Hand-over note, servo enquiry, after the customer visit.

The customer builds the arm and neck modules of a classroom robot and sells them to a large toy manufacturer, which reopens the price every year. They need a standard-size analog hobby servo: a small geared motor that turns its output to the angle named by a pulse and holds it there. Volume is 100,000 a year. They aim at €3.20 each, with about 3% off every year after.

What they need:

- 180 degrees of travel for pulses of 0.5 to 2.5 ms, repeated every 20 ms.
- 0.59 N m at stall and 333 degrees a second unloaded, on 4.8 V. The supply runs from 4.8 to 6 V, and each outlet gives 1.5 A.
- 1.2 kg hung from a link and held without a time limit. Links are 1.2 mm wire, hooked in 7 to 9 mm from the output axis, on any of four sides.
- Their own arms must fit too: 25-tooth spline, 5.9 mm.
- Children grab the arms. A stall of five seconds, also on 6 V, must break nothing.
- Free play at the output of 1 degree at most.
- It drops into a panel opening of 42 x 21 mm and is held by four 2.6 mm screws on 49 x 10 mm. There is room for 30 mm below the panel's upper face and 23 mm above it.
- The panel is thin and must not drum with gear noise.
- 45 g at most, lead included, since one servo carries the next.
- The lead reaches 250 mm from the case to a three-pin header: 0.64 mm square pins, 2.54 mm pitch, supply in the middle. A plug put on backwards must do no harm.
- Indoor use, with classroom dust. No water rating.

How it is made, and by whom, is open.

# The design

## What the arm asks of the motor

The hung load is small: 1.2 kg × 9.81 × 8.3 mm = 0.10 N m. The grabbed arm sizes the parts: 0.59 N m at stall on 4.8 V, and a quarter more on 6 V, 0.74 N m. The board's current limiter takes 12% off that last figure, which the loads below leave out.

The 21 mm opening leaves room for a brushed motor 17 mm across and 18 mm long. One that runs at 15,300 rpm needs 15,300 / 55.6 rpm = 275:1. With 80% efficiency in the train, it has to give 2.7 mN m at stall: 2.7 mN m × 275 × 0.8 = 0.59 N m. At 1 A, lead and bridge take 0.2 V and the limiter 0.1 V, which leaves the motor 4.5 of the plug's 4.8 V. I therefore take one that stalls at 2.7 × 4.8 / 4.5 = 2.88 mN m and 1.07 A with the full 4.8 V at its terminals. On 6 V at the plug it would draw 1.25 A; the limiter holds it to 1.1 A at most, within the outlet's 1.5 A. I allow a third of stall torque for long, 0.19 N m, twice what the hung load takes.

## Folding 275:1 into 42 mm

| Choice | Taken | Rejected, and why |
|---|---|---|
| Motor | upright beside the output | Under the output: sensor 5.5 + lugs 2.2 + motor 18 + tabs 1.2 + floor 1.2 = 28.1 mm below the deck, where 25.8 mm is allowed |
| Stages | four | Three of 6.5:1: a 10-tooth last pinion at module 0.55 needs a 65-tooth wheel, 37 mm across |
| Axes | folded back on two pins | In a row: centres of 38.3 mm, plus motor and output wheel radii, make 55.5 mm |
| Gears | plastic after the motor pinion | Brass: 2.5 cm³ of gears weighs 21 g instead of 3.5 g, and the servo 58 g |
| Output bearings | plain | Ball bearings: dearer, and the hung load puts only about 2 MPa on the upper bushing |

From the motor on, the stages are 9:53 and 11:49 at module 0.3, 10:35 at 0.4 and 10:30 at 0.55. The centres are 9.3, 9, 9 and 11 mm. The first and third gears share a long pin; the second has a short one.

Folding has a price. The short pin's axis falls 0.3 mm from the motor's, straight above the motor pinion. A bridge moulded on the deck carries that pin, and the second gear is shaped as a hat that drops over the bridge.

## Teeth for a held arm

On 6 V the last mesh carries 0.74 N m / 8.25 mm = 90 N, so module and face grow toward the output. The last two stages use a 25 degree pressure angle.

I estimate root stresses of about 45 MPa in the first gear and 80 MPa in the other three at 4.8 V, and a quarter more on 6 V; this is still to be tested. Acetal suits only the first gear. The others are glass-filled nylon (110 MPa when damp) and glass-filled PBT (130 MPa) in turn, so that like never runs on like. The pins are hardened steel, 1.5 mm, because a stall bends the long one by an estimated 600 MPa.

## One degree of play, and where it goes

Backlash in the last mesh is 0.05 mm / 8.25 mm = 0.35 degrees at the horn. The mesh before it adds 0.055 / 7 / 3, or 0.15 degrees, and the faster ones little. The rest comes from float in the plain bearings. The two slow compound gears therefore get 1.52 mm bores, and the fast first gear 1.55 mm.

The output gear turns on an acetal cap below and in an acetal bushing above. Both are moulded with 0.13 mm of play; pressing them in takes up part of it and leaves about 0.08 and 0.10 mm.

The potentiometer sits on the output axis. Its flatted shaft enters the output gear between crush ribs that are 0.09 mm tight, so no play lies between sensor and output.

A lug on the output gear meets rigid stops at ±100 degrees. That is 10 degrees beyond the commanded travel, and 10 short of the potentiometer's 220-degree range.

## Case, materials and processes

The case splits in three, so that gears go in from above and motor, sensor and board from below. Four 2 x 28 mm screws hold all three pieces. At 100,000 a year moulds pay, and none of the case pieces or gears needs a side core.

| Piece | Material | Process, and what it asks |
|---|---|---|
| Top, middle and bottom case | ABS | injection moulded; outer walls drafted 0.5 to 2 degrees, cored bosses |
| First gear | acetal | injection moulded; three gates keep the wheel round |
| Second and output gears | PA6-GF30 | the same; the output gear's gates sit on top, since its underside is cored |
| Third gear | PBT-GF30 | the same, with gates on studs |
| Motor pinion | brass | turned, hobbed and pressed on |
| Output and post bushings | acetal | injection moulded; pressed in place |
| Horn | PA6 | injection moulded |
| Mounting and lead grommets | NBR | rubber moulded |
| Label, insulating pad | PET, foam | die-cut |
| Control board | FR4 | etched and reflowed |

Bought parts are the motor, 5 kΩ potentiometer, two dowel pins, screws, wire, plug housing and contacts.

## Horn and panel

The horn is a 21 mm disc with four rows of three 1.3 mm holes, 7.5 to 8.3 mm from the axis. It presses on the 25-tooth spline and is held by a screw.

The mounting screws pass through rubber grommets, so the flanges do not touch the panel. The lead's rubber boot stands 4 mm out of the case; the lead end therefore enters the opening first, tilted about 11 degrees.

## Board and wires

The 17.4 x 19 mm board lies under the potentiometer, beside the motor. It carries an analog servo amplifier, a bridge of four MOSFETs, a current limiter with a 0.1 ohm sense resistor, and a clamp that keeps the command within ±90 degrees.

Two wires run to the motor. Three run to the potentiometer in a loop long enough to swing the board out. The lead is a flat three-core ribbon of 26 AWG. Its grommet's neck is moulded 3.5 mm high and squeezed to 3 mm between the case pieces, which grips the ribbon.

## Order of assembly

1. Deck up: press on the lower bearing cap. Slide the first gear in under the bridge and push in both pins.
2. Add the second gear, the output gear and the third gear; grease them.
3. Press the output bushing into the top cover, fit the cover and turn the case over.
4. Fit the potentiometer with its screw and pad. Glue in the motor with its pinion.
5. Thread the lead through its grommet. Solder lead and potentiometer to the board, lay it in, solder the motor's wires and seat the grommet.
6. Under a 1.5 ms pulse, turn the board's trimmer until the output stands midway between its stops.
7. Fit the bottom cover and screws, then label, mounting grommets, horn and plug.

For service, the horn comes off first; the four screws then open both ends. The glued motor is not meant to be replaced.

## Check against the note

Three needs are still missed and hold up the release: the speed, the pinions' strength in a stall on 6 V, and the play, on which the buyer has to answer. The model that follows has neither a faster motor, nor wider pinions, nor machined output bearings.

| Target | Verdict |
|---|---|
| 0.59 N m on 4.8 V | Not shown yet. The sum just gets there at the plug, 2.88 mN m × 4.5 / 4.8 × 275 × 0.8 = 0.59 N m, but the 80% efficiency is a guess and has to be measured; any less calls for a stronger motor. A motor of 2.7 mN m would lose 6% in lead, bridge and limiter and reach only 0.56 |
| 333 degrees a second | Missed at the plug: 15,300 / 275 = 55.6 rpm, or 333 degrees a second, takes the bare motor's full free speed and leaves nothing for drag in the train or loss in lead and bridge. It needs a faster motor; how much faster, and how far the limiter must rise with it, has to be worked out |
| 180 degrees | Travel met, with 200 between stops; that pulses of 0.5 to 2.5 ms span it is to be tested |
| 1.5 A outlet | Met at stall, at most 1.1 A on 6 V. When the motor reverses at speed it would draw up to 2 × 1.25 = 2.5 A for a moment without the limiter; that the limiter is quick enough to hold this peak to 1.1 A too is to be tested |
| 1.2 kg held | Torque suffices, 0.10 N m against 0.19; heating and creep over long holds are to be tested |
| Links and spline | Met; 1.3 mm holes for 1.2 mm wire, 7.5 to 8.3 mm out on four sides, and 25 teeth at 5.9 mm |
| Stall on 6 V | Missed at the worst corner: with all tolerances and play open, the pinions of the first and second gears pass their materials' strength by estimate. The limiter, at its upper end of 1.1 A, takes 1 - 1.1 / 1.25 = 12% off the load; whether that is enough has to be worked out, or else these pinions and the wheels they drive need wider faces, which cost height. Motor heating over five seconds is to be tested |
| Play of 1 degree | Missed; about 1.5 by estimate. Closer fits could bind as moulded. To ask the buyer: 1.5 degrees, or a higher price for output bearings machined to fit once pressed in, whose gain has to be worked out? |
| Opening 42 x 21 mm, four screws | Met; 41.1 x 20.3, with 2.8 mm grommet bores on 49 x 10; the lead's boot stands out beyond that and has to go in first, tilted |
| 30 mm below, 23 above | Met; at most 27 and 20.4 |
| 45 g | 40 g by estimate; to be weighed |
| Lead 250 mm | Met; about 290 |
| Plug backwards | Supply stays in the middle, so polarity cannot reverse; the effect on the controller's signal pin is to be tested |
| Drumming, dust | To be tested; rubber mounts and stepped joints serve them |
| €3.20 | Neither this nor the 3% off every year after is costed yet, and both have to be before release; plastic gears, plain bearings and one set of case screws serve it |

Some weak spots stay open, though the board eases the first two. With nothing to limit the current, a long stall would burn the motor: the limiter holds it to between 1 and 1.1 A, since less would miss the 0.59 N m, and to a third of that after five seconds of stall, which still carries the hung load. This adds cost and weakens braking, so overshoot may grow. The stops are rigid, and an over-range pulse at full speed could break teeth and drop the load; the board therefore keeps the command within ±90 degrees, which leaves 10 for overshoot. With every size loose and a side load on the horn, the last mesh has barely one tooth pair in contact; whether the next pair always takes over in time has to be worked out, or else the output bearings need closer fits. I expect 2 to 5 degrees of overshoot without the limiter and up to about twice that with it on 6 V. At worst that uses up all 10 degrees, so the amplifier needs more damping; whether the output then stays clear of the stops is still to be tested.

design.py (build123d, millimetres) builds the pieces and their assembly, and ends with product, the parts list, where each made piece names the folder of its shop programs. Its other words: bodies: what moves as one, the first standing still; joins: how the copies of a body hold; joints: a tree, each at 0 in the pose drawn; couples: gears, screws, belts and cables; cables: drawn only; order: each copy with the way it comes from, and how far; show: about six seconds of the product at work; yearly: how many are made in a year; spec: the ratings, loads, sizes and flows of such a product; drives: what moves each axis; tools: tool points with their payload; tolerances: datums, sizes and fits that matter, by piece. Part 1 of 2:

FILE: design.py
"""Standard-size analog servo: three-part case, four spur stages, potentiometer feedback, round horn."""

import math

from build123d import *

# The output axis is z; the label end lies toward -y. Heights (_Z) are measured from the base.

# ---- Case
CASE_W, CASE_L, CASE_R = 20, 40.8, 1.2  # at the top joint
CASE_BACK = 10  # output axis to the lead end
CASE_Y = CASE_BACK - CASE_L / 2
WALL, DRAFT = 1.2, 0.5
SEAM = 0.15  # chamfer that marks both joints
LOWER_JOINT_Z, UPPER_JOINT_Z = 4, 22.2
SCREW_PITCH = (15.6, 36.4)  # the bosses clear the output gear by 0.35
SCREW_D, SCREW_L, SCREW_HEAD_D, SCREW_HEAD_H, SCREW_Z = 2, 28, 3.8, 1.65, 1.8
SCREW_CLEAR, SCREW_PILOT, SCREW_BOSS_R = 2.3, 1.6, 2.2
CORNERS = [(i * SCREW_PITCH[0] / 2, CASE_Y + j * SCREW_PITCH[1] / 2) for i in (-1, 1) for j in (-1, 1)]
LEAD_IN, BLEND = 0.3, 0.3  # chamfer where pieces go together; radius in moulded corners

# ---- Top cover
COVER_WALL = 0.95  # leaves the output gear its room
FLANGE_W, FLANGE_L, FLANGE_T, FLANGE_Z = 18.6, 53.6, 2.5, 27
MOUNT_PITCH, MOUNT_D, MOUNT_SLOT = (10, 49), 4.4, 2.8  # standard servo mounting face
MOUNTS = [(i * MOUNT_PITCH[0] / 2, CASE_Y + j * MOUNT_PITCH[1] / 2) for i in (-1, 1) for j in (-1, 1)]
SHELF_Z, HUMP_Z, PAD_Z, BULGE_Z = 35.5, 37.4, 38.3, 37
HUMP_W, PAD_FRONT, PAD_BACK = 18, -24.5, -12.2
BULGE_Y, BULGE_R, PIN_CAP_R = -21.2, 5.6, 2.2
TURRET_D, TURRET_Z, TURRET_HOLE = 12.8, 39.2, 6.5  # under the horn
ROOF = 1.1
STOP_ANGLE, STOP_T, STOP_L, STOP_R, STOP_Z = 100, 1.3, 4.6, 5.3, 32.9
LABEL_W, LABEL_L, LABEL_T, LABEL_Y, LABEL_R = 16.4, 11, 0.1, -18.6, 1.2

# ---- Gear train, 275 : 1, from the motor on: (module, pinion teeth, wheel teeth, pressure angle, shift, backlash)
# At stall on 4.8 V, with one tooth carrying and its notch counted, the roots see about 45 MPa in the acetal gear and 80 in
# the other three, and a quarter more on 6 V without the limiter; so those are glass-filled (damp nylon bears 110 MPa, PBT 130)
STAGES = [(0.3, 9, 53, 20, 0.4, 0.07),
          (0.3, 11, 49, 20, 0.4, 0.07), (0.4, 10, 35, 25, 0.2, 0.055), (0.55, 10, 30, 25, 0.15, 0.05)]
TIP_ROOM = 0.09  # between a tip and the round root that it passes
CENTRES = [module * (pinion + wheel) / 2 for module, pinion, wheel, *_ in STAGES]
LONG_PIN_Y = -CENTRES[3]
SHORT_PIN_Y = LONG_PIN_Y - CENTRES[2]
MOTOR_Y = LONG_PIN_Y - CENTRES[0]
PIN_D, LONG_PIN_L, SHORT_PIN_L = 1.5, 16, 11  # hardened, since stall bends the long one with up to 600 MPa
LONG_PIN_Z, SHORT_PIN_Z = 21.3, 26.6  # each pin is a push fit in two blind sockets, which bear under 20 MPa at stall
PIN_BOSS_R, PIN_LEAD_IN, THRUST_R = 1.8, 0.15, 1.4
FIRST_BORE, GEAR_BORE = 1.55, 1.52  # the fast acetal gear runs freer than the two slow ones, whose play shows at the horn
FILM, END_PLAY = 0.05, 0.2  # grease under each gear, and room above it
PASSING = 0.45  # between gears that pass over each other; 0.15 is left when all end play is taken up
FIRST_Z, FIRST_FACE, PILOT_H = 23.2, 1.2, 0.2
SECOND_Z, SECOND_FACE = FIRST_Z + FIRST_FACE + FILM + PASSING, 1.8
THIRD_Z, THIRD_FACE, THIRD_WEB, THIRD_RIM_R = SECOND_Z + SECOND_FACE + PASSING, 3, 1.2, 5.3
LAST_FACE = 5.3  # width of the last mesh
FIRST_H, THIRD_PINION = THIRD_Z - FILM - FIRST_Z, LAST_FACE + PASSING
THIRD_HUB_H = THIRD_PINION + THIRD_WEB
SECOND_HUB_H = THIRD_Z + LAST_FACE - SECOND_Z
SECOND_H = SECOND_HUB_H + PASSING + THIRD_FACE
HAT_R, HAT_DEPTH, HAT_WALL, SECOND_HUB_R = 4.15, 3.6, 1, 2.55  # covers the bridge
GATES, GATE_RADII, GATE_SEAT, GATE_SINK = 3, (3.2, 5.3, 3.3, 5.5), 1.3, 0.3  # a ring of sunk gates keeps each wheel round
PINION_Z, PINION_L, PINION_BORE, PINION_CHAMFER = 22.5, 2.4, 1.45, 0.15

# ---- Output gear, bushings and horn
OUTPUT_Z, OUTPUT_HUB_R, OUTPUT_RIM_R, OUTPUT_FACE, OUTPUT_WEB = 25.2, 4.8, 6.1, 6.3, 2.2  # wider than its pinion
OUTPUT_TEETH_Z = THIRD_Z + LAST_FACE - OUTPUT_FACE
POST_D, POST_Z, POST_BORE = 5.2, 27.8, 3.2  # the deck's boss
CAP_D, CAP_T, CAP_BORE, CAP_HOLE, CAP_RIBS, CAP_RIB_W = 7, 0.8, 5.35, 3.6, 9, 0.6  # the lower bushing, a cap on that boss
CAP_Z = POST_Z + CAP_T
RUNNING = 0.06
PRESS_ROOM = 0.07  # both are moulded so much freer, since pressing widens the cap and closes the upper bushing
JOURNAL_D, COLLAR_D, BUSH_Z, BUSH_D, BUSH_H, BUSH_TIGHT, BUSH_EDGE = 6, 6.8, 36.3, 10, 2, 0.05, 0.1
BUSH_BORE, OUTPUT_BORE = JOURNAL_D + RUNNING + PRESS_ROOM, CAP_D + RUNNING + PRESS_ROOM
LUG_W, LUG_R, LUG_H = 2.8, 7.4, 3.3
GRIP_W, GRIP_X, GRIP_TIGHT = 0.5, 0.85, 0.09  # crush ribs seat the cap, the sensor and its flats without play
SPLINE_TEETH, SPLINE_D, SPLINE_ROOT, SPLINE_L = 25, 5.9, 5.4, 3  # 25T servo spline
HORN_TIGHT = 0.05  # the horn presses on, and stays without its screw
HORN_Z, HORN_TOP_Z, HORN_D, HORN_T, HORN_HUB_D = 39.6, 45.5, 21, 2, 8.6
HORN_ROW, HORN_PITCH, HORN_HOLE, HORN_ANGLE = 7.5, 3.5, 1.3, -4
RING_D, RING_H, RECESS_D, GROOVE_W, GROOVE_DEPTH = 7.7, 0.5, 6.1, 0.6, 0.25
HORN_WEB, HORN_SCREW_CLEAR, HORN_PILOT = 0.9, 2.8, 2.2
HORN_SCREW_D, HORN_SCREW_L, HORN_SCREW_HEAD = 2.6, 8, 5.6

# ---- Middle case
DECK_Z, DECK_T, SPIGOT_PLAY = 22.9, 1.5, 0.05
LIP_H, LIP_INSET = 0.8, 0.65
RIB_T = 0.9
PLINTH_R, PLINTH_H, PLINTH_RIB = 4.4, 1.7, 1.3  # braces the output's post on the deck
BRIDGE_Z, BRIDGE_T, BRIDGE_R = 25.2, 1, 3.5
BRIDGE_TOP_Z = SECOND_Z + HAT_DEPTH - FILM
BRIDGE_OPEN_Y = -19.4  # from here on the first gear passes under the bridge
SHUT_OFF = 3.5  # taper of the bridge's inside, where the mould halves meet
PARTITION_Y = -14.45

# ---- Motor and potentiometer
MOTOR_D, MOTOR_L, MOTOR_Z, MOTOR_SHAFT_D = 17, 18, 20.7, 1.5
MOTOR_BOSS_D, MOTOR_BOSS_H, MOTOR_TAB_X, MOTOR_TAB_H = 5, 1.5, 5.5, 1.2
ARMATURE_D, ARMATURE_L, AIR_GAP = 11.4, 9, 0.25
GLUE_GAP = 0.05
MOTOR_BORE = MOTOR_BOSS_D + 0.02  # sets the first mesh
CRADLE_R, CRADLE_GAP = 3.8, 0.25  # a ring in the bottom cover backs the motor up
POT_D, POT_H, POT_SHAFT_D, POT_SHAFT_L, POT_FLATS, POT_FLAT_L = 13, 5.5, 3, 10, 1.8, 3
POT_KEY_W, POT_KEY_H, POT_KEY_PLAY, POT_LUG_Y, POT_LUG_H = 1.6, 1.7, 0.05, -5, 2.2
POT_RING_D, POT_RING_H, POT_RIBS = POT_D + 0.2, 3, 6
POT_Z = DECK_Z - DECK_T - POT_H
POT_SCREW_R, POT_SCREW_ANGLE, POT_SCREW_L, POT_SCREW_HEAD = 8.5, -50, 5, 6
POT_CLAMP = 0.05  # the screw's boss ends so far short: the head bears on the potentiometer, then seats
POT_SCREW_AT = (POT_SCREW_R * math.cos(math.radians(POT_SCREW_ANGLE)), POT_SCREW_R * math.sin(math.radians(POT_SCREW_ANGLE)))
INSULATOR_D, INSULATOR_T, INSULATOR_Y = 8, 1, 0.5

# ---- Board
BOARD_W, BOARD_FRONT, BOARD_BACK, BOARD_T, BOARD_Z = 17.4, -10.35, 8.6, 1, 8.5
BOARD_NOTCH, BOARD_R, BOARD_FLOAT = 3.5, 1, 0.25
LEDGE_YS, LEDGE_X, LEDGE_T = (-9.4, 3.8), 7.8, 1.1
WIRE_PITCH, WIRE_HOLE, WIRE_BEND, TAB_T = 2, 0.8, 3.6, 0.4
LEAD_PADS = [(k * WIRE_PITCH, 3.6) for k in (-1, 0, 1)]  # ground, supply, signal
MOTOR_PADS = [(k * MOTOR_TAB_X, -9) for k in (-1, 1)]
POT_PADS = [(k * WIRE_PITCH, 7) for k in (-1, 0, 1)]  # reference, wiper, ground
LOOP_X, LOOP_Z, LOOP_PITCH = -7, 13.9, 0.95  # service loop of the potentiometer's wires

# ---- Bottom cover, grommets and lead
BASE_WALL, BASE_EDGE_R, HEAD_ROOM_R = 1.55, 0.8, 2.1
GROMMET_D, GROMMET_BORE, GROMMET_LIP = 6.4, 2.8, 1.4
LEAD_D, LEAD_Z = 1.2, 4.8
NOTCH_W, NOTCH_H, BOOT_RIM, BOOT_FLANGE, BOOT_L = 5.8, 3, 0.8, 1, 4
BOOT_SQUEEZE = 0.5  # the case squeezes the grommet's neck on to the ribbon by 22%
PLUG_W, PLUG_T, PLUG_L, PLUG_KEY, PLUG_KEY_L = 7.9, 2.6, 14, 0.6, 9  # JR servo plug
HEADER_PITCH, HEADER_PIN, CONTACT_W, CONTACT_L = 2.54, 0.64, 1.6, 11.5  # for a receiver's 2.54 mm pin header
CONTACT_X, CRIMP_L, LATCH_X = PLUG_L - 1 - CONTACT_L, 2, 7
WAYS = [k * HEADER_PITCH for k in (1, 0, -1)]  # ground, supply, signal: turned round, the plug does no harm


def spread(height, angle=DRAFT):
    """How far a drafted wall moves over a height."""
    return height * math.tan(math.radians(angle))


FOOT = spread(UPPER_JOINT_Z - LOWER_JOINT_Z)  # the case is so much wider, a side, at the lower joint
BOOT_INSIDE, BOOT_OUTSIDE = CASE_BACK + FOOT - BASE_WALL, CASE_BACK + FOOT  # the wall that the lead grommet grips
UP, DOWN, BACK, FRONT, RIGHT = [0, 0, 1], [0, 0, -1], [0, 1, 0], [0, -1, 0], [1, 0, 0]
ON_Z = (Align.CENTER, Align.CENTER, Align.MIN)


def level(z):
    return Plane.XY.offset(z)


def case_outline(z, grow=0.0):
    """The case's outline at a height, grown all round."""
    with BuildSketch(level(z)) as outline:
        with Locations((0, CASE_Y)):
            RectangleRounded(CASE_W + 2 * grow, CASE_L + 2 * grow, max(CASE_R + grow, 0.4))
    return outline.sketch


def corner_bosses(z, radius):
    """Four round bosses, each run out into its corner of the case."""
    with BuildSketch(level(z)) as bosses:
        for x, y in CORNERS:
            with Locations((x + math.copysign(radius, x), y + math.copysign(radius, y - CASE_Y))):
                RectangleRounded(4 * radius, 4 * radius, radius)
    return bosses.sketch


def corner_columns(radius, root_z, end_z):
    """The same bosses as drafted solids, with that radius at their root."""
    root = Plane((0, 0, root_z), z_dir=(0, 0, end_z - root_z))
    with BuildPart() as columns:
        for boss in corner_bosses(root_z, radius).faces():
            with BuildPart() as column:
                extrude(boss, amount=end_z - root_z, dir=(0, 0, 1))
                draft(column.faces().filter_by(Plane.XY, reverse=True), root, DRAFT)
    return columns.part


def hump_outline(z, inset=0.0):
    """The raised gear housing: round about the output, square under the label."""
    radius = HUMP_W / 2 - inset
    with BuildSketch(level(z)) as outline:
        with BuildLine():
            Polyline((-radius, 0), (-radius, PAD_FRONT + inset), (radius, PAD_FRONT + inset), (radius, 0))
            ThreePointArc((radius, 0), (0, radius), (-radius, 0))
        make_face()
        fillet(outline.vertices().group_by(Axis.Y)[0], max(1 - inset, 0.5))
    return outline.sketch


def lead_notch(height=NOTCH_H):
    """The grommet's neck, seen along the lead; it is widest at the lead's middle."""
    half, lean = NOTCH_W / 2, spread(height / 2, 4)
    with BuildSketch(Plane.XZ.offset(-CASE_BACK)) as notch:
        with Locations((0, LEAD_Z)):
            Polygon((half - lean, -height / 2), (half, 0), (half - lean, height / 2),
                    (lean - half, height / 2), (-half, 0), (lean - half, -height / 2), align=None)
    return notch.sketch


def lead_slot():
    """The ribbon's way through its grommet."""
    with BuildSketch(Plane.XZ) as slot:
        SlotOverall(3 * LEAD_D, LEAD_D)
    return slot.sketch


def half_section(*points):
    """A closed outline of (radius, height) points, to be revolved about z; a third number rounds that corner."""
    with BuildSketch(Plane.XZ) as section:
        with BuildLine():
            Polyline(*(point[:2] for point in points), close=True)
        make_face()
        for r, z, corner in (point for point in points if len(point) == 3):
            fillet(section.vertices().sort_by_distance((r, z))[0], corner)
    return section.sketch


def polar(radius, degrees):
    return radius * math.cos(math.radians(degrees)), radius * math.sin(math.radians(degrees))


def tip_radius(module, teeth, shift):
    return module * (teeth / 2 + 1 + shift)


def gear_outline(z, module, teeth, pressure_angle, shift, thinning, phase):
    """Involute teeth with fully round roots, at a height; one of them points along phase."""
    pressure, pitch = math.radians(pressure_angle), 360 / teeth
    base, tip = module * teeth / 2 * math.cos(pressure), tip_radius(module, teeth, shift)
    root = tip - 2 * module - TIP_ROOM
    thickness = math.pi / 2 + 2 * shift * math.tan(pressure) - thinning / module

    def half_angle(radius):
        roll = math.acos(base / radius)
        return math.degrees(thickness / teeth + math.tan(pressure) - pressure - math.tan(roll) + roll)

    def round_bottom(radius):
        """How deep the round reaches that touches both flanks of a gap at this radius."""
        gap = math.radians(pitch / 2 - half_angle(radius))
        slope = math.acos(base / radius) + gap
        return radius * (math.cos(gap) - math.sin(gap) * (1 - math.sin(slope)) / math.cos(slope))

    start = max(root, base)
    for _ in range(10):
        start = max(start + root - round_bottom(start), base)

    flank, foot = [start + part * (tip - start) for part in (0, 0.1, 0.3, 0.6, 1)], half_angle(start)
    edges = []
    for k in range(teeth):
        mid = phase + k * pitch
        rising, falling = ([polar(r, mid + side * half_angle(r)) for r in flank[::-side]] for side in (-1, 1))
        edges += [Edge.make_three_point_arc(*rising[:3]), Edge.make_three_point_arc(*rising[2:]),
                  Edge.make_three_point_arc(rising[-1], polar(tip, mid), falling[0]),
                  Edge.make_three_point_arc(*falling[:3]), Edge.make_three_point_arc(*falling[2:]),
                  Edge.make_three_point_arc(falling[-1], polar(root, mid + pitch / 2), polar(start, mid + pitch - foot))]
    with BuildSketch(level(z)) as outline:
        add(Face(Wire(edges)))
    return outline.sketch


def pinion_outline(z, stage, toward):
    """A stage's pinion, shifted out, with a gap toward its wheel."""
    module, teeth, _, pressure_angle, shift, _ = STAGES[stage]
    return gear_outline(z, module, teeth, pressure_angle, shift, 0, toward + 180 / teeth)


def wheel_outline(z, stage, toward):
    """A stage's wheel, shifted in and thinned by the backlash, with a tooth toward its pinion."""
    module, _, teeth, pressure_angle, shift, backlash = STAGES[stage]
    return gear_outline(z, module, teeth, pressure_angle, -shift, backlash, toward)


def spline_outline(z, phase, under=0.0):
    """The 25T serration of shaft and horn, so much under size."""
    pitch = 360 / SPLINE_TEETH
    tooth = ((SPLINE_ROOT, -0.4), (SPLINE_D, -0.1), (SPLINE_D, 0.1), (SPLINE_ROOT, 0.4))
    with BuildSketch(level(z)) as outline:
        Polygon(*(polar((d - under) / 2, phase + (k + part) * pitch) for k in range(SPLINE_TEETH) for d, part in tooth), align=None)
    return outline.sketch


def gear_bore(bottom, top):
    """The running bore of a gear that is dropped on its pin, with a lead-in."""
    r = GEAR_BORE / 2
    return half_section((0, bottom), (r + LEAD_IN, bottom), (r, bottom + LEAD_IN), (r, top), (0, top))


def gate_dimples(radius):
    """Pockets in a wheel's underside, in which the gates break off."""
    with BuildPart() as dimples:
        with PolarLocations(radius, GATES):
            Cone(GATE_SEAT / 2 + GATE_SINK / 2, GATE_SEAT / 2, GATE_SINK, align=ON_Z)
    return dimples.part


def cross_recess(top, span, depth):
    """The cross recess in a screw's head."""
    with BuildPart() as recess:
        with Locations((0, 0, top - depth)):
            Cone(span / 5, span / 2, depth, align=ON_Z)
        with BuildSketch(level(top - depth)):
            Rectangle(span, span / 4.5)
            Rectangle(span / 4.5, span)
        extrude(amount=depth, mode=Mode.INTERSECT)
    return recess.part


def make_top_cover():
    ceiling, hump_ceiling = SHELF_Z - WALL, HUMP_Z - ROOF
    with BuildPart() as cover:
        # Body, drafted both ways from the flanges
        extrude(case_outline(FLANGE_Z), amount=UPPER_JOINT_Z - FLANGE_Z, taper=DRAFT)
        extrude(case_outline(FLANGE_Z), amount=SHELF_Z - FLANGE_Z, taper=DRAFT)
        fillet(cover.edges().group_by(Axis.Z)[-1], 0.5)

        # Mounting flanges with four open holes
        with BuildPart() as flanges:
            with BuildSketch(level(FLANGE_Z)):
                with Locations((0, CASE_Y)):
                    RectangleRounded(FLANGE_W, FLANGE_L, CASE_R)
            extrude(amount=FLANGE_T, taper=1)
            fillet(flanges.edges().group_by(Axis.Z)[-1], 0.3)
            with BuildSketch(level(FLANGE_Z)):
                with Locations(*MOUNTS):
                    Circle(MOUNT_D / 2)
                with Locations(*((x, y + math.copysign(MOUNT_D / 2, y)) for x, y in MOUNTS)):
                    Rectangle(MOUNT_SLOT, MOUNT_D)
            extrude(amount=FLANGE_T, mode=Mode.SUBTRACT)

        # Gear housing, stepped down behind the label pad
        with BuildPart() as hump:
            extrude(hump_outline(SHELF_Z), amount=PAD_Z - SHELF_Z, taper=2)
            with Locations((0, PAD_BACK, HUMP_Z)):
                Box(CASE_W, CASE_L, PAD_Z - HUMP_Z, align=(Align.CENTER, Align.MIN, Align.MIN), mode=Mode.SUBTRACT)
            fillet(hump.faces().sort_by(Axis.Z)[-1].edges(), 0.3)

        # Bulge over the second gear, cap over the long pin, turret round the output
        for y, radius, top in ((BULGE_Y, BULGE_R, BULGE_Z), (LONG_PIN_Y, PIN_CAP_R, PAD_Z), (0, TURRET_D / 2, TURRET_Z)):
            with BuildPart() as boss:
                with BuildSketch(level(SHELF_Z)):
                    with Locations((0, y)):
                        Circle(radius)
                extrude(amount=top - SHELF_Z, taper=2)
                fillet(boss.edges().sort_by(Axis.Z)[-1], 0.25)

        # Gear chamber
        with BuildPart(mode=Mode.SUBTRACT):
            extrude(case_outline(UPPER_JOINT_Z, -COVER_WALL), amount=ceiling - UPPER_JOINT_Z, taper=DRAFT)
            add(corner_columns(SCREW_D, ceiling, UPPER_JOINT_Z), mode=Mode.SUBTRACT)
        extrude(hump_outline(ceiling, ROOF), amount=hump_ceiling - ceiling, taper=1, mode=Mode.SUBTRACT)
        with BuildSketch(level(hump_ceiling)):
            with Locations((0, (PAD_FRONT + PAD_BACK) / 2)):
                RectangleRounded(HUMP_W - 3 * ROOF, PAD_BACK - PAD_FRONT - 3 * ROOF, 0.5)
        extrude(amount=PAD_Z - WALL - hump_ceiling, mode=Mode.SUBTRACT)
        with Locations((0, BULGE_Y, ceiling)):
            Cylinder(BULGE_R - ROOF, BULGE_Z - ROOF - ceiling, align=ON_Z, mode=Mode.SUBTRACT)

        # Bushing seat and shaft opening
        seat, seat_top = BUSH_D / 2, BUSH_Z + BUSH_H
        revolve(half_section((0, hump_ceiling), (seat + LEAD_IN, hump_ceiling), (seat, hump_ceiling + LEAD_IN), (seat, seat_top),
                             (TURRET_HOLE / 2, seat_top), (TURRET_HOLE / 2, TURRET_Z), (0, TURRET_Z)), Axis.Z, mode=Mode.SUBTRACT)

        # Sockets for both pins; the long pin's boss reaches down into the third wheel. Their ends hold the gears down
        with Locations((0, SHORT_PIN_Y, hump_ceiling)):
            Cylinder(PIN_CAP_R, PAD_Z - WALL - hump_ceiling, align=ON_Z)
        for y, radius, z, pin_top in ((LONG_PIN_Y, PIN_CAP_R, THIRD_Z + THIRD_HUB_H + END_PLAY, LONG_PIN_Z + LONG_PIN_L),
                                      (SHORT_PIN_Y, THRUST_R, SECOND_Z + SECOND_H + END_PLAY, SHORT_PIN_Z + SHORT_PIN_L)):
            with Locations((0, y, z)):
                Cone(radius - spread(pin_top - z), radius, pin_top - z, align=ON_Z)
                Cylinder(PIN_D / 2, pin_top + END_PLAY - z, align=ON_Z, mode=Mode.SUBTRACT)
                Cone(PIN_D / 2 + 2 * PIN_LEAD_IN, PIN_D / 2, PIN_LEAD_IN, align=ON_Z, mode=Mode.SUBTRACT)

        # Two stops for the output gear's lug, each buttressed along the wall to take the stalled motor's 93 N
        face = Rot(0, 0, 90 - STOP_ANGLE) * Pos(0, -LUG_W / 2)
        wall = HUMP_W / 2 - ROOF + 0.55
        heel, toe, root = ((face * Pos(u, v)).position for u, v in ((STOP_R, -STOP_T), (STOP_R, 0), (wall, 0)))
        with BuildSketch(level(hump_ceiling)):
            Polygon(toe, heel, (root.X - 0.6, root.Y - STOP_L), (root.X, root.Y - STOP_L), root, align=None)
            mirror(about=Plane.YZ)
        extrude(amount=hump_ceiling - STOP_Z, dir=(0, 0, -1), taper=DRAFT)

        # Pilot holes for the case screws
        with Locations(*((x, y, UPPER_JOINT_Z) for x, y in CORNERS)):
            depth = ceiling - UPPER_JOINT_Z - 0.6
            Cone(SCREW_PILOT / 2 + spread(depth / 3), SCREW_PILOT / 2 - spread(2 * depth / 3), depth, align=ON_Z, mode=Mode.SUBTRACT)
            Cone(SCREW_D / 2 + 0.1, SCREW_PILOT / 2, 0.4, align=ON_Z, mode=Mode.SUBTRACT)
    return cover.part


def make_middle_case():
    under_deck = DECK_Z - DECK_T
    depth = under_deck - LOWER_JOINT_Z
    pocket_r = MOTOR_D / 2 + GLUE_GAP + spread(depth)
    with BuildPart() as case:
        # Body, with the deck standing up as the top cover's spigot
        extrude(case_outline(LOWER_JOINT_Z, FOOT), amount=UPPER_JOINT_Z - LOWER_JOINT_Z, taper=DRAFT)
        chamfer(case.edges().group_by(Axis.Z)[-1], SEAM)
        with BuildPart() as spigot:
            extrude(case_outline(UPPER_JOINT_Z, -COVER_WALL - SPIGOT_PLAY), amount=DECK_Z - UPPER_JOINT_Z)
            chamfer(spigot.edges().group_by(Axis.Z)[-1], LEAD_IN)
            extrude(corner_bosses(UPPER_JOINT_Z, SCREW_D), amount=DECK_Z - UPPER_JOINT_Z, mode=Mode.SUBTRACT)

        # Rebate for the bottom cover's lip
        with BuildSketch(level(LOWER_JOINT_Z)):
            add(case_outline(0, FOOT - LIP_INSET + SPIGOT_PLAY))
            add(corner_bosses(0, SCREW_BOSS_R), mode=Mode.SUBTRACT)
        extrude(amount=LIP_H + 0.1, mode=Mode.SUBTRACT)

        # Two rooms, parted by a wall that curves round the motor; three ribs centre the motor on it
        with BuildPart(mode=Mode.SUBTRACT) as rooms:
            extrude(case_outline(LOWER_JOINT_Z, FOOT - WALL), amount=depth, taper=DRAFT)
            fillet(rooms.edges().group_by(Axis.Z)[-1], BLEND)
            add(corner_columns(SCREW_BOSS_R + spread(depth), under_deck, LOWER_JOINT_Z), mode=Mode.SUBTRACT)
            with BuildPart(mode=Mode.SUBTRACT):
                with Locations((0, MOTOR_Y, LOWER_JOINT_Z)):
                    Cone(pocket_r + RIB_T, pocket_r + RIB_T + spread(depth), depth, align=ON_Z)
                split(bisect_by=Plane((0, PARTITION_Y, 0), z_dir=(0, 1, 0)))
            for y, length, width in ((PARTITION_Y, 2 * CASE_W, WALL + 0.1), (MOTOR_Y, 2 * CASE_W, WALL), (MOTOR_Y - MOTOR_D / 2, WALL, MOTOR_D / 2)):
                with BuildSketch(level(under_deck)):
                    with Locations((0, y)):
                        Rectangle(length, width)
                extrude(amount=-depth, taper=DRAFT, mode=Mode.SUBTRACT)
        pocket = half_section((0, LOWER_JOINT_Z), (pocket_r, LOWER_JOINT_Z), (pocket_r - spread(depth), under_deck, BLEND), (0, under_deck))
        revolve(Pos(0, MOTOR_Y) * pocket, Axis((0, MOTOR_Y, 0), UP), mode=Mode.SUBTRACT)

        # Four ledges for the board
        ledge_z = BOARD_Z + BOARD_T + BOARD_FLOAT
        with BuildSketch(level(under_deck)):
            with Locations(*((LEDGE_X, y) for y in LEDGE_YS)):
                Rectangle(CASE_W / 2 - WALL / 2 - LEDGE_X, LEDGE_T, align=(Align.MIN, Align.CENTER))
            mirror(about=Plane.YZ)
        extrude(amount=under_deck - ledge_z, dir=(0, 0, -1), taper=DRAFT)

        # Motor seat: a ring, a cross of ribs and the long pin's boss
        with BuildSketch(level(MOTOR_Z)):
            with Locations((0, MOTOR_Y)):
                Circle(BRIDGE_R + 0.2)
                Rectangle(MOTOR_D + 1, RIB_T)
                Rectangle(RIB_T, MOTOR_D + 1)
            with Locations((0, LONG_PIN_Y)):
                Circle(PIN_BOSS_R)
        extrude(amount=under_deck - MOTOR_Z)

        # Keyed ring that grips the potentiometer on crush ribs, and the boss of its screw
        with BuildSketch(level(under_deck)):
            Circle(POT_RING_D / 2 + RIB_T)
            Circle(POT_RING_D / 2, mode=Mode.SUBTRACT)
            Rectangle(POT_KEY_W + POT_KEY_PLAY, POT_D, align=(Align.CENTER, Align.MIN), mode=Mode.SUBTRACT)
        extrude(amount=-POT_RING_H)
        with BuildSketch(level(under_deck)):
            with PolarLocations(POT_RING_D / 2, POT_RIBS):
                Circle(CAP_RIB_W / 2)
            Circle((POT_D - GRIP_TIGHT) / 2, mode=Mode.SUBTRACT)
        extrude(amount=LEAD_IN - POT_RING_H)
        with BuildSketch(level(POT_Z + POT_CLAMP)):
            with Locations(POT_SCREW_AT):
                Circle(SCREW_D)
            Circle(POT_RING_D / 2 + spread(POT_H), mode=Mode.SUBTRACT)
        extrude(amount=POT_H - POT_CLAMP, taper=-DRAFT)
        with Locations((*POT_SCREW_AT, POT_Z)):
            Cone(SCREW_PILOT / 2 + 0.02, SCREW_PILOT / 2 - 0.04, POT_H + 0.4, align=ON_Z, mode=Mode.SUBTRACT)

        # Post for the lower bushing, on a ribbed plinth that is open toward the first gear
        post, reach = POST_D / 2, CASE_W / 2 - COVER_WALL - 0.5
        with BuildSketch(level(DECK_Z)):
            Circle(PLINTH_R)
            with PolarLocations(0, 3, angular_range=270):
                Rectangle(reach, PLINTH_RIB, align=(Align.MIN, Align.CENTER))
            with Locations((0, 0.2 - post)):
                Rectangle(CASE_W, CASE_W, align=(Align.CENTER, Align.MAX), mode=Mode.SUBTRACT)
        extrude(amount=PLINTH_H, taper=1)
        revolve(half_section((0, under_deck), (post + 1, under_deck), (post + 1, DECK_Z), (post + 0.05, DECK_Z, BLEND), (post, OUTPUT_Z),
                             (post, POST_Z - LEAD_IN), (post - LEAD_IN, POST_Z), (0, POST_Z)), Axis.Z)
        with Locations((0, 0, under_deck)):
            Cone(POST_BORE / 2 + spread(POST_Z - under_deck), POST_BORE / 2, POST_Z - under_deck, align=ON_Z, mode=Mode.SUBTRACT)

        # Bridge over the motor pinion, open toward the first gear
        mouth = MOTOR_BORE / 2
        roof = mouth - spread(BRIDGE_Z - DECK_Z, SHUT_OFF)
        with BuildSketch(level(DECK_Z)):
            with Locations((0, MOTOR_Y)):
                Circle(BRIDGE_R)
            with Locations((0, BRIDGE_OPEN_Y)):
                Rectangle(CASE_W, CASE_W, align=(Align.CENTER, Align.MIN), mode=Mode.SUBTRACT)
        extrude(amount=BRIDGE_Z + BRIDGE_T - DECK_Z, taper=1)
        with Locations((0, MOTOR_Y, BRIDGE_Z)):
            Cylinder(roof - 0.05, BRIDGE_T, align=ON_Z)
        with Locations((0, MOTOR_Y, MOTOR_Z)):
            Cylinder(mouth, DECK_Z - MOTOR_Z, align=ON_Z, mode=Mode.SUBTRACT)
            Cone(mouth + LEAD_IN, mouth, LEAD_IN, align=ON_Z, mode=Mode.SUBTRACT)
        with Locations((0, MOTOR_Y, DECK_Z)):
            Cone(mouth, roof, BRIDGE_Z - DECK_Z, align=ON_Z, mode=Mode.SUBTRACT)

        # Bosses of both pins; the gears rest on them
        for y, radius, foot, top, floor in ((LONG_PIN_Y, PIN_BOSS_R, DECK_Z, FIRST_Z + PILOT_H - FILM, LONG_PIN_Z),
                                            (SHORT_PIN_Y, PIN_BOSS_R - 0.1, BRIDGE_Z + BRIDGE_T, BRIDGE_TOP_Z, SHORT_PIN_Z)):
            with Locations((0, y, foot)):
                Cylinder(radius, top - foot, align=ON_Z)
            with Locations((0, y, floor)):
                Cylinder(PIN_D / 2, top - floor, align=ON_Z, mode=Mode.SUBTRACT)
            with Locations((0, y, top - PIN_LEAD_IN)):
                Cone(PIN_D / 2, PIN_D / 2 + PIN_LEAD_IN, PIN_LEAD_IN, align=ON_Z, mode=Mode.SUBTRACT)

        # Screw passages and the lead's notch
        with Locations(*((x, y, LOWER_JOINT_Z) for x, y in CORNERS)):
            length = UPPER_JOINT_Z - LOWER_JOINT_Z
            Cone(SCREW_CLEAR / 2 + spread(length), SCREW_CLEAR / 2, length, align=ON_Z, mode=Mode.SUBTRACT)
        extrude(lead_notch(), amount=2 * WALL, both=True, mode=Mode.SUBTRACT)
        with Locations((0, CASE_BACK, LOWER_JOINT_Z)):
            Box(NOTCH_W, 2 * WALL, LEAD_Z - LOWER_JOINT_Z, align=ON_Z, mode=Mode.SUBTRACT)
    return case.part


def make_bottom_cover():
    lip_z, step_z = LOWER_JOINT_Z + LIP_H, SCREW_Z + ROOF
    with BuildPart() as cover:
        # Tray with a lip that enters the middle case
        extrude(case_outline(LOWER_JOINT_Z, FOOT), amount=-LOWER_JOINT_Z, taper=1)
        fillet(cover.edges().group_by(Axis.Z)[0], BASE_EDGE_R)
        chamfer(cover.edges().group_by(Axis.Z)[-1], SEAM)
        with BuildPart() as lip:
            extrude(case_outline(LOWER_JOINT_Z, FOOT - LIP_INSET), amount=LIP_H)
            chamfer(lip.edges().group_by(Axis.Z)[-1], SEAM)
            extrude(corner_bosses(LOWER_JOINT_Z, SCREW_BOSS_R + 0.2), amount=LIP_H, mode=Mode.SUBTRACT)
        with BuildPart(mode=Mode.SUBTRACT) as room:
            extrude(case_outline(lip_z, FOOT - BASE_WALL), amount=WALL - lip_z, taper=DRAFT)
            fillet(room.edges().group_by(Axis.Z)[0], BLEND)
            for radius, top in ((SCREW_BOSS_R, LOWER_JOINT_Z), (HEAD_ROOM_R + 1, step_z)):
                add(corner_columns(radius, WALL, top), mode=Mode.SUBTRACT)

        # Room for the motor's end, and the ring under it
        motor_end = MOTOR_Z - MOTOR_L - CRADLE_GAP
        with Locations((0, MOTOR_Y, motor_end)):
            Cylinder(MOTOR_D / 2 + 0.2, step_z - motor_end, align=ON_Z, mode=Mode.SUBTRACT)
        with BuildSketch(level(WALL)):
            with Locations((0, MOTOR_Y)):
                Circle(CRADLE_R)
                Circle(CRADLE_R - RIB_T, mode=Mode.SUBTRACT)
        extrude(amount=motor_end - WALL)

        # Four posts under the board
        with BuildSketch(level(WALL)):
            with Locations(*((LEDGE_X - 0.3, y) for y in LEDGE_YS)):
                Rectangle(CASE_W / 2 - WALL - LEDGE_X + 0.3, LEDGE_T + 0.3, align=(Align.MIN, Align.CENTER))
            mirror(about=Plane.YZ)
        extrude(amount=BOARD_Z - WALL, dir=(0, 0, 1), taper=DRAFT)

        # Open corners for the screw heads, their holes, and the lead's notch
        add(corner_columns(HEAD_ROOM_R, 0, SCREW_Z), mode=Mode.SUBTRACT)
        with Locations(*((x, y, SCREW_Z) for x, y in CORNERS)):
            Cylinder(SCREW_CLEAR / 2, LOWER_JOINT_Z - SCREW_Z, align=ON_Z, mode=Mode.SUBTRACT)
        extrude(lead_notch(), amount=2 * WALL, both=True, mode=Mode.SUBTRACT)
    return cover.part


def make_motor_pinion():
    """Pressed on the motor's knurled shaft"""
    with BuildPart() as pinion:
        extrude(pinion_outline(0, 0, 90), amount=PINION_L)
        Cylinder(PINION_BORE / 2, PINION_L, align=ON_Z, mode=Mode.SUBTRACT)
        Cone(PINION_BORE / 2 + PINION_CHAMFER, PINION_BORE / 2, PINION_CHAMFER, align=ON_Z, mode=Mode.SUBTRACT)
    return pinion.part


def make_first_gear():
    """A thin wheel under its pinion; a recess centres it on the deck's boss, and its pin enters from above"""
    bore, pilot = FIRST_BORE / 2, PIN_BOSS_R + 0.1
    with BuildPart() as gear:
        extrude(wheel_outline(0, 0, 270), amount=FIRST_FACE)
        extrude(pinion_outline(FIRST_FACE, 1, 270), amount=FIRST_H - FIRST_FACE)
        add(gate_dimples(GATE_RADII[0]), mode=Mode.SUBTRACT)
        revolve(half_section((0, 0), (pilot + PILOT_H, 0), (pilot, PILOT_H), (bore, PILOT_H), (bore, FIRST_H - LEAD_IN),
                             (bore + PIN_LEAD_IN, FIRST_H), (0, FIRST_H)), Axis.Z, mode=Mode.SUBTRACT)
    return gear.part


def make_second_gear():
    """A hat over the bridge, with the wheel as its brim and the pinion on top"""
    hat_top, outer = HAT_DEPTH + HAT_WALL, HAT_R + HAT_WALL
    with BuildPart() as gear:
        extrude(wheel_outline(0, 1, 90), amount=SECOND_FACE)
        revolve(half_section((0, SECOND_FACE), (outer, SECOND_FACE), (outer - 0.05, hat_top, 2 * BLEND),
                             (SECOND_HUB_R + 0.05, hat_top, BLEND), (SECOND_HUB_R, SECOND_HUB_H), (0, SECOND_HUB_H)), Axis.Z)
        extrude(pinion_outline(SECOND_HUB_H, 2, 90), amount=SECOND_H - SECOND_HUB_H)
        revolve(half_section((0, 0), (HAT_R, 0), (HAT_R - spread(HAT_DEPTH, 1), HAT_DEPTH, BLEND), (0, HAT_DEPTH)), Axis.Z, mode=Mode.SUBTRACT)
        revolve(gear_bore(HAT_DEPTH, SECOND_H), Axis.Z, mode=Mode.SUBTRACT)
        add(gate_dimples(GATE_RADII[1]), mode=Mode.SUBTRACT)
    return gear.part


def make_third_gear():
    """A wide pinion under a cored wheel, with studs on its web for the gates"""
    top, stud = THIRD_PINION + THIRD_FACE, THIRD_FACE - THIRD_WEB - GATE_SINK
    with BuildPart() as gear:
        extrude(pinion_outline(0, 3, 90), amount=THIRD_PINION)
        extrude(wheel_outline(THIRD_PINION, 2, 270), amount=THIRD_FACE)
        revolve(half_section((0, top), (0, THIRD_HUB_H), (THIRD_RIM_R - 0.2, THIRD_HUB_H, 2 * BLEND), (THIRD_RIM_R, top)), Axis.Z, mode=Mode.SUBTRACT)
        with Locations((0, 0, THIRD_HUB_H)), PolarLocations(GATE_RADII[2], GATES):
            Cone(GATE_SEAT / 2 + spread(stud, 3), GATE_SEAT / 2, stud, align=ON_Z)
        revolve(gear_bore(0, THIRD_HUB_H), Axis.Z, mode=Mode.SUBTRACT)
    return gear.part


def make_output_gear():
    """Wheel, stop lug, journal and spline in one"""
    teeth_z, shoulder = OUTPUT_TEETH_Z - OUTPUT_Z, CAP_Z + FILM - OUTPUT_Z
    face_top, collar_top = teeth_z + OUTPUT_FACE, BUSH_Z - END_PLAY - OUTPUT_Z
    spline_z = HORN_Z - OUTPUT_Z
    top, journal, bore = spline_z + SPLINE_L, JOURNAL_D / 2, OUTPUT_BORE / 2
    with BuildPart() as gear:
        # Spline with its lead-in
        extrude(spline_outline(spline_z, HORN_ANGLE), amount=SPLINE_L)
        revolve(half_section((SPLINE_D / 2 - LEAD_IN, top), (SPLINE_D / 2 + 0.1, top - LEAD_IN - 0.1), (SPLINE_D / 2 + 0.1, top)), Axis.Z, mode=Mode.SUBTRACT)

        # Wheel, hub and shaft; the wheel is cored from below
        extrude(wheel_outline(teeth_z, 3, 270), amount=OUTPUT_FACE)
        revolve(half_section((0, 0), (OUTPUT_HUB_R - 0.05, 0), (OUTPUT_HUB_R, teeth_z), (OUTPUT_HUB_R, face_top), (COLLAR_D / 2, face_top, 0.15),
                             (COLLAR_D / 2 - spread(collar_top - face_top), collar_top), (journal, collar_top), (journal, spline_z), (0, spline_z)), Axis.Z)
        revolve(half_section((OUTPUT_HUB_R, teeth_z), (OUTPUT_RIM_R, teeth_z), (OUTPUT_RIM_R - 0.1, face_top - OUTPUT_WEB, 1.5 * BLEND),
                             (OUTPUT_HUB_R + 0.1, face_top - OUTPUT_WEB, 1.5 * BLEND)), Axis.Z, mode=Mode.SUBTRACT)

        # Gates on top, clear of the lug; they are sunk, since the third wheel passes over them
        with Locations((0, 0, face_top - GATE_SINK)), PolarLocations(GATE_RADII[3], GATES, start_angle=30):
            Cone(GATE_SEAT / 2, GATE_SEAT / 2 + GATE_SINK / 2, GATE_SINK, align=ON_Z, mode=Mode.SUBTRACT)

        # Stop lug
        with BuildSketch(level(face_top)):
            Rectangle(LUG_W, LUG_R, align=(Align.CENTER, Align.MIN))
        extrude(amount=LUG_H, taper=DRAFT)

        # Bearing bore, socket for the sensor shaft, pilot of the horn screw
        revolve(half_section((0, 0), (bore + LEAD_IN, 0), (bore, LEAD_IN), (bore, shoulder), (0, shoulder)), Axis.Z, mode=Mode.SUBTRACT)
        with BuildSketch(level(shoulder)):
            Rectangle(POT_SHAFT_D + 0.2, POT_FLATS + 0.2)
            with GridLocations(2 * GRIP_X, POT_FLATS - GRIP_TIGHT + GRIP_W, 2, 2):
                Rectangle(GRIP_W, GRIP_W, mode=Mode.SUBTRACT)
        extrude(amount=POT_FLAT_L, mode=Mode.SUBTRACT)
        pilot_z, pilot = shoulder + POT_FLAT_L + 1.1, HORN_PILOT / 2
        revolve(half_section((0, pilot_z), (pilot - spread(top - pilot_z), pilot_z), (pilot, top - LEAD_IN), (pilot + LEAD_IN, top), (0, top)),
                Axis.Z, mode=Mode.SUBTRACT)
    return gear.part


def make_output_bushing():
    """The upper bearing, pressed up to the turret's shoulder; its bore is drawn as moulded"""
    with BuildPart() as bushing:
        Cylinder((BUSH_D + BUSH_TIGHT) / 2, BUSH_H, align=ON_Z)
        Hole(BUSH_BORE / 2)
        inner, outer = bushing.edges().filter_by(GeomType.CIRCLE).group_by(SortBy.RADIUS)
        chamfer(outer, LEAD_IN)
        chamfer(inner, BUSH_EDGE)
    return bushing.part


def make_post_bushing():
    """The lower bearing, a cap that keeps the glass-filled gear off the ABS post and takes its thrust"""
    seat, top = POST_Z - OUTPUT_Z, CAP_Z - OUTPUT_Z
    bore, skin = CAP_BORE / 2, CAP_D / 2
    with BuildPart() as bushing:
        revolve(half_section((bore, 0), (skin, 0), (skin, top - LEAD_IN), (skin - LEAD_IN, top), (CAP_HOLE / 2, top),
                             (CAP_HOLE / 2, seat), (bore, seat)), Axis.Z)

        # Crush ribs; they begin behind the mouth, which leads the post in
        with BuildSketch(level(seat)):
            with PolarLocations(bore, CAP_RIBS):
                Circle(CAP_RIB_W / 2)
            Circle((POST_D - GRIP_TIGHT) / 2, mode=Mode.SUBTRACT)
        extrude(amount=LEAD_IN - seat)
    return bushing.part


def make_horn():
    top = HORN_TOP_Z - HORN_Z
    under, floor = top - HORN_T, SPLINE_L + HORN_WEB
    ring, hub, rim = RING_D / 2, HORN_HUB_D / 2, HORN_D / 2
    with BuildPart() as horn:
        # Hub, disc, and the ring round the screw recess
        revolve(half_section((0, 0), (hub - 0.1, 0), (hub + 0.1, under, 2 * BLEND), (rim, under), (rim - 0.05, top, BLEND), (ring + GROOVE_W, top),
                             (ring + GROOVE_W - 0.15, top - GROOVE_DEPTH), (ring, top - GROOVE_DEPTH), (ring - 0.05, top + RING_H, 0.2),
                             (RECESS_D / 2, top + RING_H, 0.2), (RECESS_D / 2 - 0.1, floor, 0.15), (0, floor)), Axis.Z)

        # Spline socket with its lead-in, and the screw's hole
        extrude(spline_outline(0, 0, HORN_TIGHT), amount=SPLINE_L, mode=Mode.SUBTRACT)
        Cone(SPLINE_D / 2 + 0.1, SPLINE_ROOT / 2 - 0.05, 0.4, align=ON_Z, mode=Mode.SUBTRACT)
        Cylinder(HORN_SCREW_CLEAR / 2, floor, align=ON_Z, mode=Mode.SUBTRACT)

        # Four straight rows of three link holes
        with BuildSketch(level(under)):
            with PolarLocations(HORN_ROW, 4):
                with GridLocations(0, HORN_PITCH, 1, 3):
                    Circle(HORN_HOLE / 2)
        extrude(amount=HORN_T, mode=Mode.SUBTRACT)
    return horn.part


def make_mounting_grommet():
    half, bore, waist, rim = FLANGE_T / 2, GROMMET_BORE / 2, MOUNT_D / 2, GROMMET_D / 2
    with BuildPart() as grommet:
        revolve(half_section((bore, -half - GROMMET_LIP), (rim, -half - GROMMET_LIP), (rim, -half), (waist, -half), (waist, half),
                             (rim, half), (rim, half + GROMMET_LIP), (bore, half + GROMMET_LIP)), Axis.Z)
        ends = grommet.edges().filter_by(GeomType.CIRCLE).group_by(Axis.Z)
        fillet(ends[0] + ends[-1], 0.5)
    return grommet.part


def make_lead_grommet():
    """Built along y from the case's outer face, about the lead's middle."""
    neck = BOOT_OUTSIDE - BOOT_INSIDE
    with BuildPart() as grommet:
        extrude(Pos(0, -CASE_BACK, -LEAD_Z) * lead_notch(NOTCH_H + BOOT_SQUEEZE), amount=neck, dir=(0, -1, 0))
        with BuildSketch(Plane.XZ.offset(neck)):
            RectangleRounded(NOTCH_W + 2 * BOOT_RIM, NOTCH_H + 2 * BOOT_RIM, 0.5)
        extrude(amount=BOOT_FLANGE)
        with BuildSketch(Plane.XZ):
            RectangleRounded(NOTCH_W + 2 * BOOT_RIM, NOTCH_H + 2 * BOOT_RIM, 1.2)
        extrude(amount=-BOOT_L, taper=10)
        extrude(lead_slot(), amount=BOOT_L, both=True, mode=Mode.SUBTRACT)
    return grommet.part


def make_label():
    with BuildPart() as label:
        with BuildSketch():
            RectangleRounded(LABEL_W, LABEL_L, LABEL_R)
        extrude(amount=LABEL_T)
    return label.part


def make_insulating_pad():
    with BuildPart() as pad:
        Cylinder(INSULATOR_D / 2, INSULATOR_T, align=ON_Z)
    return pad.part


def board_corners():
    """The board's outline; its back corners are cut away round the screw bosses."""
    half = BOARD_W / 2
    right = [(half, BOARD_FRONT), (half, BOARD_BACK - BOARD_NOTCH), (half - BOARD_NOTCH, BOARD_BACK - BOARD_NOTCH), (half - BOARD_NOTCH, BOARD_BACK)]
    return right + [(-x, y) for x, y in reversed(right)]


def board_outline():
    with BuildSketch() as outline:
        Polygon(*board_corners(), align=None)
        fillet(outline.vertices().filter_by(lambda v: abs(v.X) < BOARD_W / 2 - 0.1 and v.Y < BOARD_BACK - 0.1), BOARD_R)
    return outline.sketch


def make_control_board():
    with BuildPart() as board:
        extrude(board_outline(), amount=BOARD_T)
        with Locations(*LEAD_PADS, *MOTOR_PADS, *POT_PADS):
            Hole(WIRE_HOLE / 2)
    return board.part


def make_motor_can():
    """Can, magnets, end cap and solder tabs; the front face is at z = 0."""
    r, shaft, room = MOTOR_D / 2, MOTOR_SHAFT_D / 2 + 0.02, ARMATURE_D / 2 + AIR_GAP
    with BuildPart() as can:
        revolve(half_section((shaft, MOTOR_BOSS_H), (MOTOR_BOSS_D / 2 - 0.3, MOTOR_BOSS_H), (MOTOR_BOSS_D / 2, MOTOR_BOSS_H - 0.3), (MOTOR_BOSS_D / 2, 0),
                             (r - 0.6, 0), (r, -0.6), (r, -MOTOR_L), (2.3, -MOTOR_L), (2, -MOTOR_L - 1), (0, -MOTOR_L - 1), (0, -MOTOR_L - 0.4),
                             (shaft, -MOTOR_L - 0.4), (shaft, 1.5 - MOTOR_L), (room, 1.5 - MOTOR_L), (room, -0.6), (shaft, -0.6)), Axis.Z)
        with Locations((-MOTOR_TAB_X, 0, -MOTOR_L - MOTOR_TAB_H), (MOTOR_TAB_X, 0, -MOTOR_L - MOTOR_TAB_H)):
            Box(1.6, TAB_T, MOTOR_TAB_H, align=ON_Z)
    return can.part


def make_motor_rotor():
    """Shaft, three-pole armature and commutator."""
    tip, shaft = PINION_Z + PINION_L - MOTOR_Z, MOTOR_SHAFT_D / 2
    with BuildPart() as rotor:
        with BuildSketch(level(-2.5)):
            Circle(ARMATURE_D / 2)
            with PolarLocations(ARMATURE_D / 2, 3):
                Rectangle(ARMATURE_D / 2, 1.2, mode=Mode.SUBTRACT)
        extrude(amount=-ARMATURE_L)
        revolve(half_section((0, tip), (shaft - 0.2, tip), (shaft, tip - 0.3), (shaft, -0.7), (1.5, -0.7), (1.5, 1.6 - MOTOR_L),
                             (shaft, 1.6 - MOTOR_L), (shaft, -MOTOR_L - 0.3), (0, -MOTOR_L - 0.3)), Axis.Z)
    return rotor.part

def make_potentiometer():
    """Body with its key and three solder lugs; its back is at z = 0."""
    r, shaft = POT_D / 2, POT_SHAFT_D / 2 + 0.03
    with BuildPart() as body:
        revolve(half_section((0, 0), (r, 0), (r, POT_H - LEAD_IN), (r - LEAD_IN, POT_H), (shaft, POT_H), (shaft, 3), (r - 1.5, 3), (r - 1.5, 1.2), (0, 1.2)), Axis.Z)
        with Locations((0, r, POT_H - LEAD_IN - POT_KEY_H)):
            Box(POT_KEY_W, 1.8, POT_KEY_H, align=ON_Z)
        with Locations(*((x, POT_LUG_Y, -POT_LUG_H) for x, _ in POT_PADS)):
            Box(1.1, TAB_T, POT_LUG_H, align=ON_Z)
    return body.part


def make_potentiometer_shaft():
    """Wiper disc and flatted shaft."""
    top, shaft = POT_H + POT_SHAFT_L, POT_SHAFT_D / 2
    flat_z = top - POT_FLAT_L
    with BuildPart() as spindle:
        revolve(half_section((0, 1.25), (POT_D / 2 - 2, 1.25), (POT_D / 2 - 2, 2.95), (shaft, 2.95), (shaft, top - LEAD_IN), (shaft - LEAD_IN, top), (0, top)), Axis.Z)
        with BuildSketch(Plane.YZ):
            Polygon((POT_FLATS / 2, flat_z), (POT_SHAFT_D, flat_z), (POT_SHAFT_D, top), (POT_FLATS / 2 - LEAD_IN, top), (POT_FLATS / 2, top - LEAD_IN), align=None)
            mirror(about=Plane.YZ)
        extrude(amount=POT_SHAFT_D, both=True, mode=Mode.SUBTRACT)
    return spindle.part


def forming_screw(d, length, head, height, washer=0):
    """A thread-forming screw with a cross-recessed pan head, and a washer of that diameter headed on it."""
    with BuildPart() as screw:
        revolve(half_section((0, -length), (0.1 * d, -length), (d / 2, 0.8 * d - length), (d / 2, 0), (head / 2, 0),
                             (head / 2, height, 0.45 * height), (0, height)), Axis.Z)
        if washer:
            Cylinder(washer / 2, height / 3, align=ON_Z)
        add(cross_recess(height, d, 0.6 * height), mode=Mode.SUBTRACT)
    return screw.part


def make_case_screw():
    return forming_screw(SCREW_D, SCREW_L, SCREW_HEAD_D, SCREW_HEAD_H)


def make_horn_screw():
    return forming_screw(HORN_SCREW_D, HORN_SCREW_L, 4.4, 1.4, HORN_SCREW_HEAD)


def make_sensor_screw():
    return forming_screw(SCREW_D, POT_SCREW_L, SCREW_HEAD_D, SCREW_HEAD_H, POT_SCREW_HEAD)


def gear_pin(length):
    with BuildPart() as pin:
        Cylinder(PIN_D / 2, length, align=ON_Z)
        chamfer(pin.edges().filter_by(GeomType.CIRCLE), PIN_D / 10)
    return pin.part


def make_long_pin():
    return gear_pin(LONG_PIN_L)


def make_short_pin():
    return gear_pin(SHORT_PIN_L)


def make_plug_housing():
    """Three ways along x, the wires entering at x = 0; latch windows on top, and two bevels below that key it"""
    along_x = (Align.MIN, Align.CENTER, Align.CENTER)
    with BuildPart() as housing:
        with BuildSketch(Plane.YZ):
            Rectangle(PLUG_W, PLUG_T)
        extrude(amount=PLUG_L - PLUG_KEY_L)
        with BuildSketch(Plane.YZ.offset(PLUG_L)) as nose:
            Rectangle(PLUG_W, PLUG_T)
            chamfer(nose.vertices().group_by(Axis.Y)[0], PLUG_KEY)
        extrude(amount=-PLUG_KEY_L)
        with Locations(*((0, y, 0) for y in WAYS)):
            Box(PLUG_L - 1, CONTACT_W, CONTACT_W, align=along_x, mode=Mode.SUBTRACT)
            Box(PLUG_L, 1, 1, align=along_x, mode=Mode.SUBTRACT)
            with Locations((LATCH_X, 0, 0)):
                Box(2.5, CONTACT_W - 0.2, PLUG_T, align=(Align.MIN, Align.CENTER, Align.MIN), mode=Mode.SUBTRACT)
    return housing.part


def make_socket_contact():
    """A crimp barrel and a square socket along x, with the lance that latches it."""
    with BuildPart() as contact:
        Box(CONTACT_L, CONTACT_W, CONTACT_W, align=(Align.MIN, Align.CENTER, Align.CENTER))
        with BuildSketch(Plane.YZ):
            Circle(LEAD_D / 2 + 0.02)
        extrude(amount=CRIMP_L, mode=Mode.SUBTRACT)
        with BuildSketch(Plane.YZ.offset(CONTACT_L)):
            Rectangle(HEADER_PIN, HEADER_PIN)
        extrude(amount=-6, mode=Mode.SUBTRACT)
        with BuildSketch(Plane.XZ):
            lance = LATCH_X - CONTACT_X + 0.05
            Polygon((lance, 0.5), (lance + 1.8, 0.5), (lance + 1.8, CONTACT_W / 2), (lance, CONTACT_W / 2 + 0.35), align=None)
        extrude(amount=0.4, both=True)
    return contact.part


# ---- The lead as it lies: (x, y, z, roll of the ribbon) along its middle core, about 300 mm with its plug
LEAD_PATH = [(0, 16, LEAD_Z, 0), (0, 22, 5, 40), (0.4, 29.7, 5.5, 88), (4.4, 36, 6.5, 84), (12, 41, 7, 82), (21, 47, 8, 88), (30, 54, 8, 92),
             (41, 65.5, 8, 90), (52.5, 76.5, 8, 80), (59, 81.5, 7.5, 74), (67.5, 84, 7, 80), (84, 81, 6, 86), (92, 78, 5.5, 86), (100, 73, 5, 82),
             (109.5, 68.5, 4, 76), (119, 65, 3.5, 70), (127, 62, 3, 66), (138.5, 52.5, 2.2, 55), (146, 47.5, 2, 58), (153.5, 42, 1.9, 55),
             (161, 32, 1.7, 45), (165, 19.5, 1.5, 30), (163.5, 9, 1.4, 15), (159.5, -1, 1.3, 5), (157.5, -12, 1.3, 0)]
PLUG_AT, PLUG_HEADING = (158.5, -25), -82
LEAD_COLOURS = ["#9a4a2c plastic", "#d8322a plastic", "#f0702a plastic"]
PLUG_PLACE = Pos(*PLUG_AT, PLUG_T / 2) * Rot(0, 0, PLUG_HEADING)


def run(points, first, last):
    """A cable's way through points: it leaves along first, arrives along last, and is smooth between."""
    points = [Vector(p) for p in points]
    ways = [Vector(first), *((b - a).normalized() + (c - b).normalized() for a, b, c in zip(points, points[1:], points[2:])), Vector(last)]
    return [["case", [round(v, 2) for v in p], [round(v, 3) for v in w.normalized()]] for p, w in zip(points, ways)]


def elbow(start, end, first, last):
    """A quarter turn of a wire, from start along first to end along last."""
    start, first, last = Vector(start), Vector(first), Vector(last)
    reach = Vector(end) - start
    onward, across = first * reach.dot(first), last * reach.dot(last)
    middle = start + onward * math.sqrt(0.5) + across * (1 - math.sqrt(0.5)) + (reach - onward - across) / 2
    return run([start, middle, end], first, last)


def lead_core(k):
    """Core k of the ribbon, from its pad through the grommet to its socket."""
    side = (k - 1) * LEAD_D
    inside = elbow((*LEAD_PADS[k], BOARD_Z), (side, BOOT_INSIDE - BOOT_FLANGE, LEAD_Z), DOWN, BACK)
    ribbon = []
    for (*_, roll), (_, point, way) in zip(LEAD_PATH, run([p[:3] for p in LEAD_PATH], BACK, FRONT)):
        flat, upright = polar(side, roll)
        ribbon.append(Vector(point) + Vector(way).cross(Vector(UP)).normalized() * flat + Vector(UP) * upright)
    mouth, crimp = ((PLUG_PLACE * Pos(x, WAYS[k], 0)).position for x in (0, CONTACT_X + CRIMP_L))
    return inside + run([*ribbon, mouth - (crimp - mouth) / 2, mouth, crimp], BACK, crimp - mouth)


def motor_wire(k):
    """Down from the board, under the partition, to a tab of the motor"""
    (x, y), z = MOTOR_PADS[k], MOTOR_Z - MOTOR_L - MOTOR_TAB_H + 0.55
    turn = elbow((x, y, z + WIRE_BEND), (x, y - WIRE_BEND, z), DOWN, FRONT)
    return [["case", [x, y, BOARD_Z], DOWN], *turn, ["case", [x, MOTOR_Y + TAB_T / 2, z], FRONT]]


def sensor_wire(k):
    """From the board in a loop to a lug of the potentiometer, long enough to swing the board out of the case"""
    (x, y), z = POT_PADS[k], LOOP_Z - k * LOOP_PITCH
    foot, lug = Vector(x, y, BOARD_Z + BOARD_T), Vector(x, POT_LUG_Y - TAB_T / 2, POT_Z - POT_LUG_H + 0.5)
    aside, radius = Vector(*polar(1, 225 - 7 * k)), (x - LOOP_X) / 2
    crest = foot + (aside + Vector(UP)) * (z - foot.Z)
    side, front = Vector(LOOP_X, lug.Y, z), Vector(LOOP_X + radius, lug.Y - radius, (z + lug.Z) / 2)
    return [*elbow(foot, crest, UP, aside), ["case", [LOOP_X, -2, z], FRONT], *elbow(side, front, FRONT, RIGHT), *elbow(front, lug, RIGHT, BACK)[1:]]
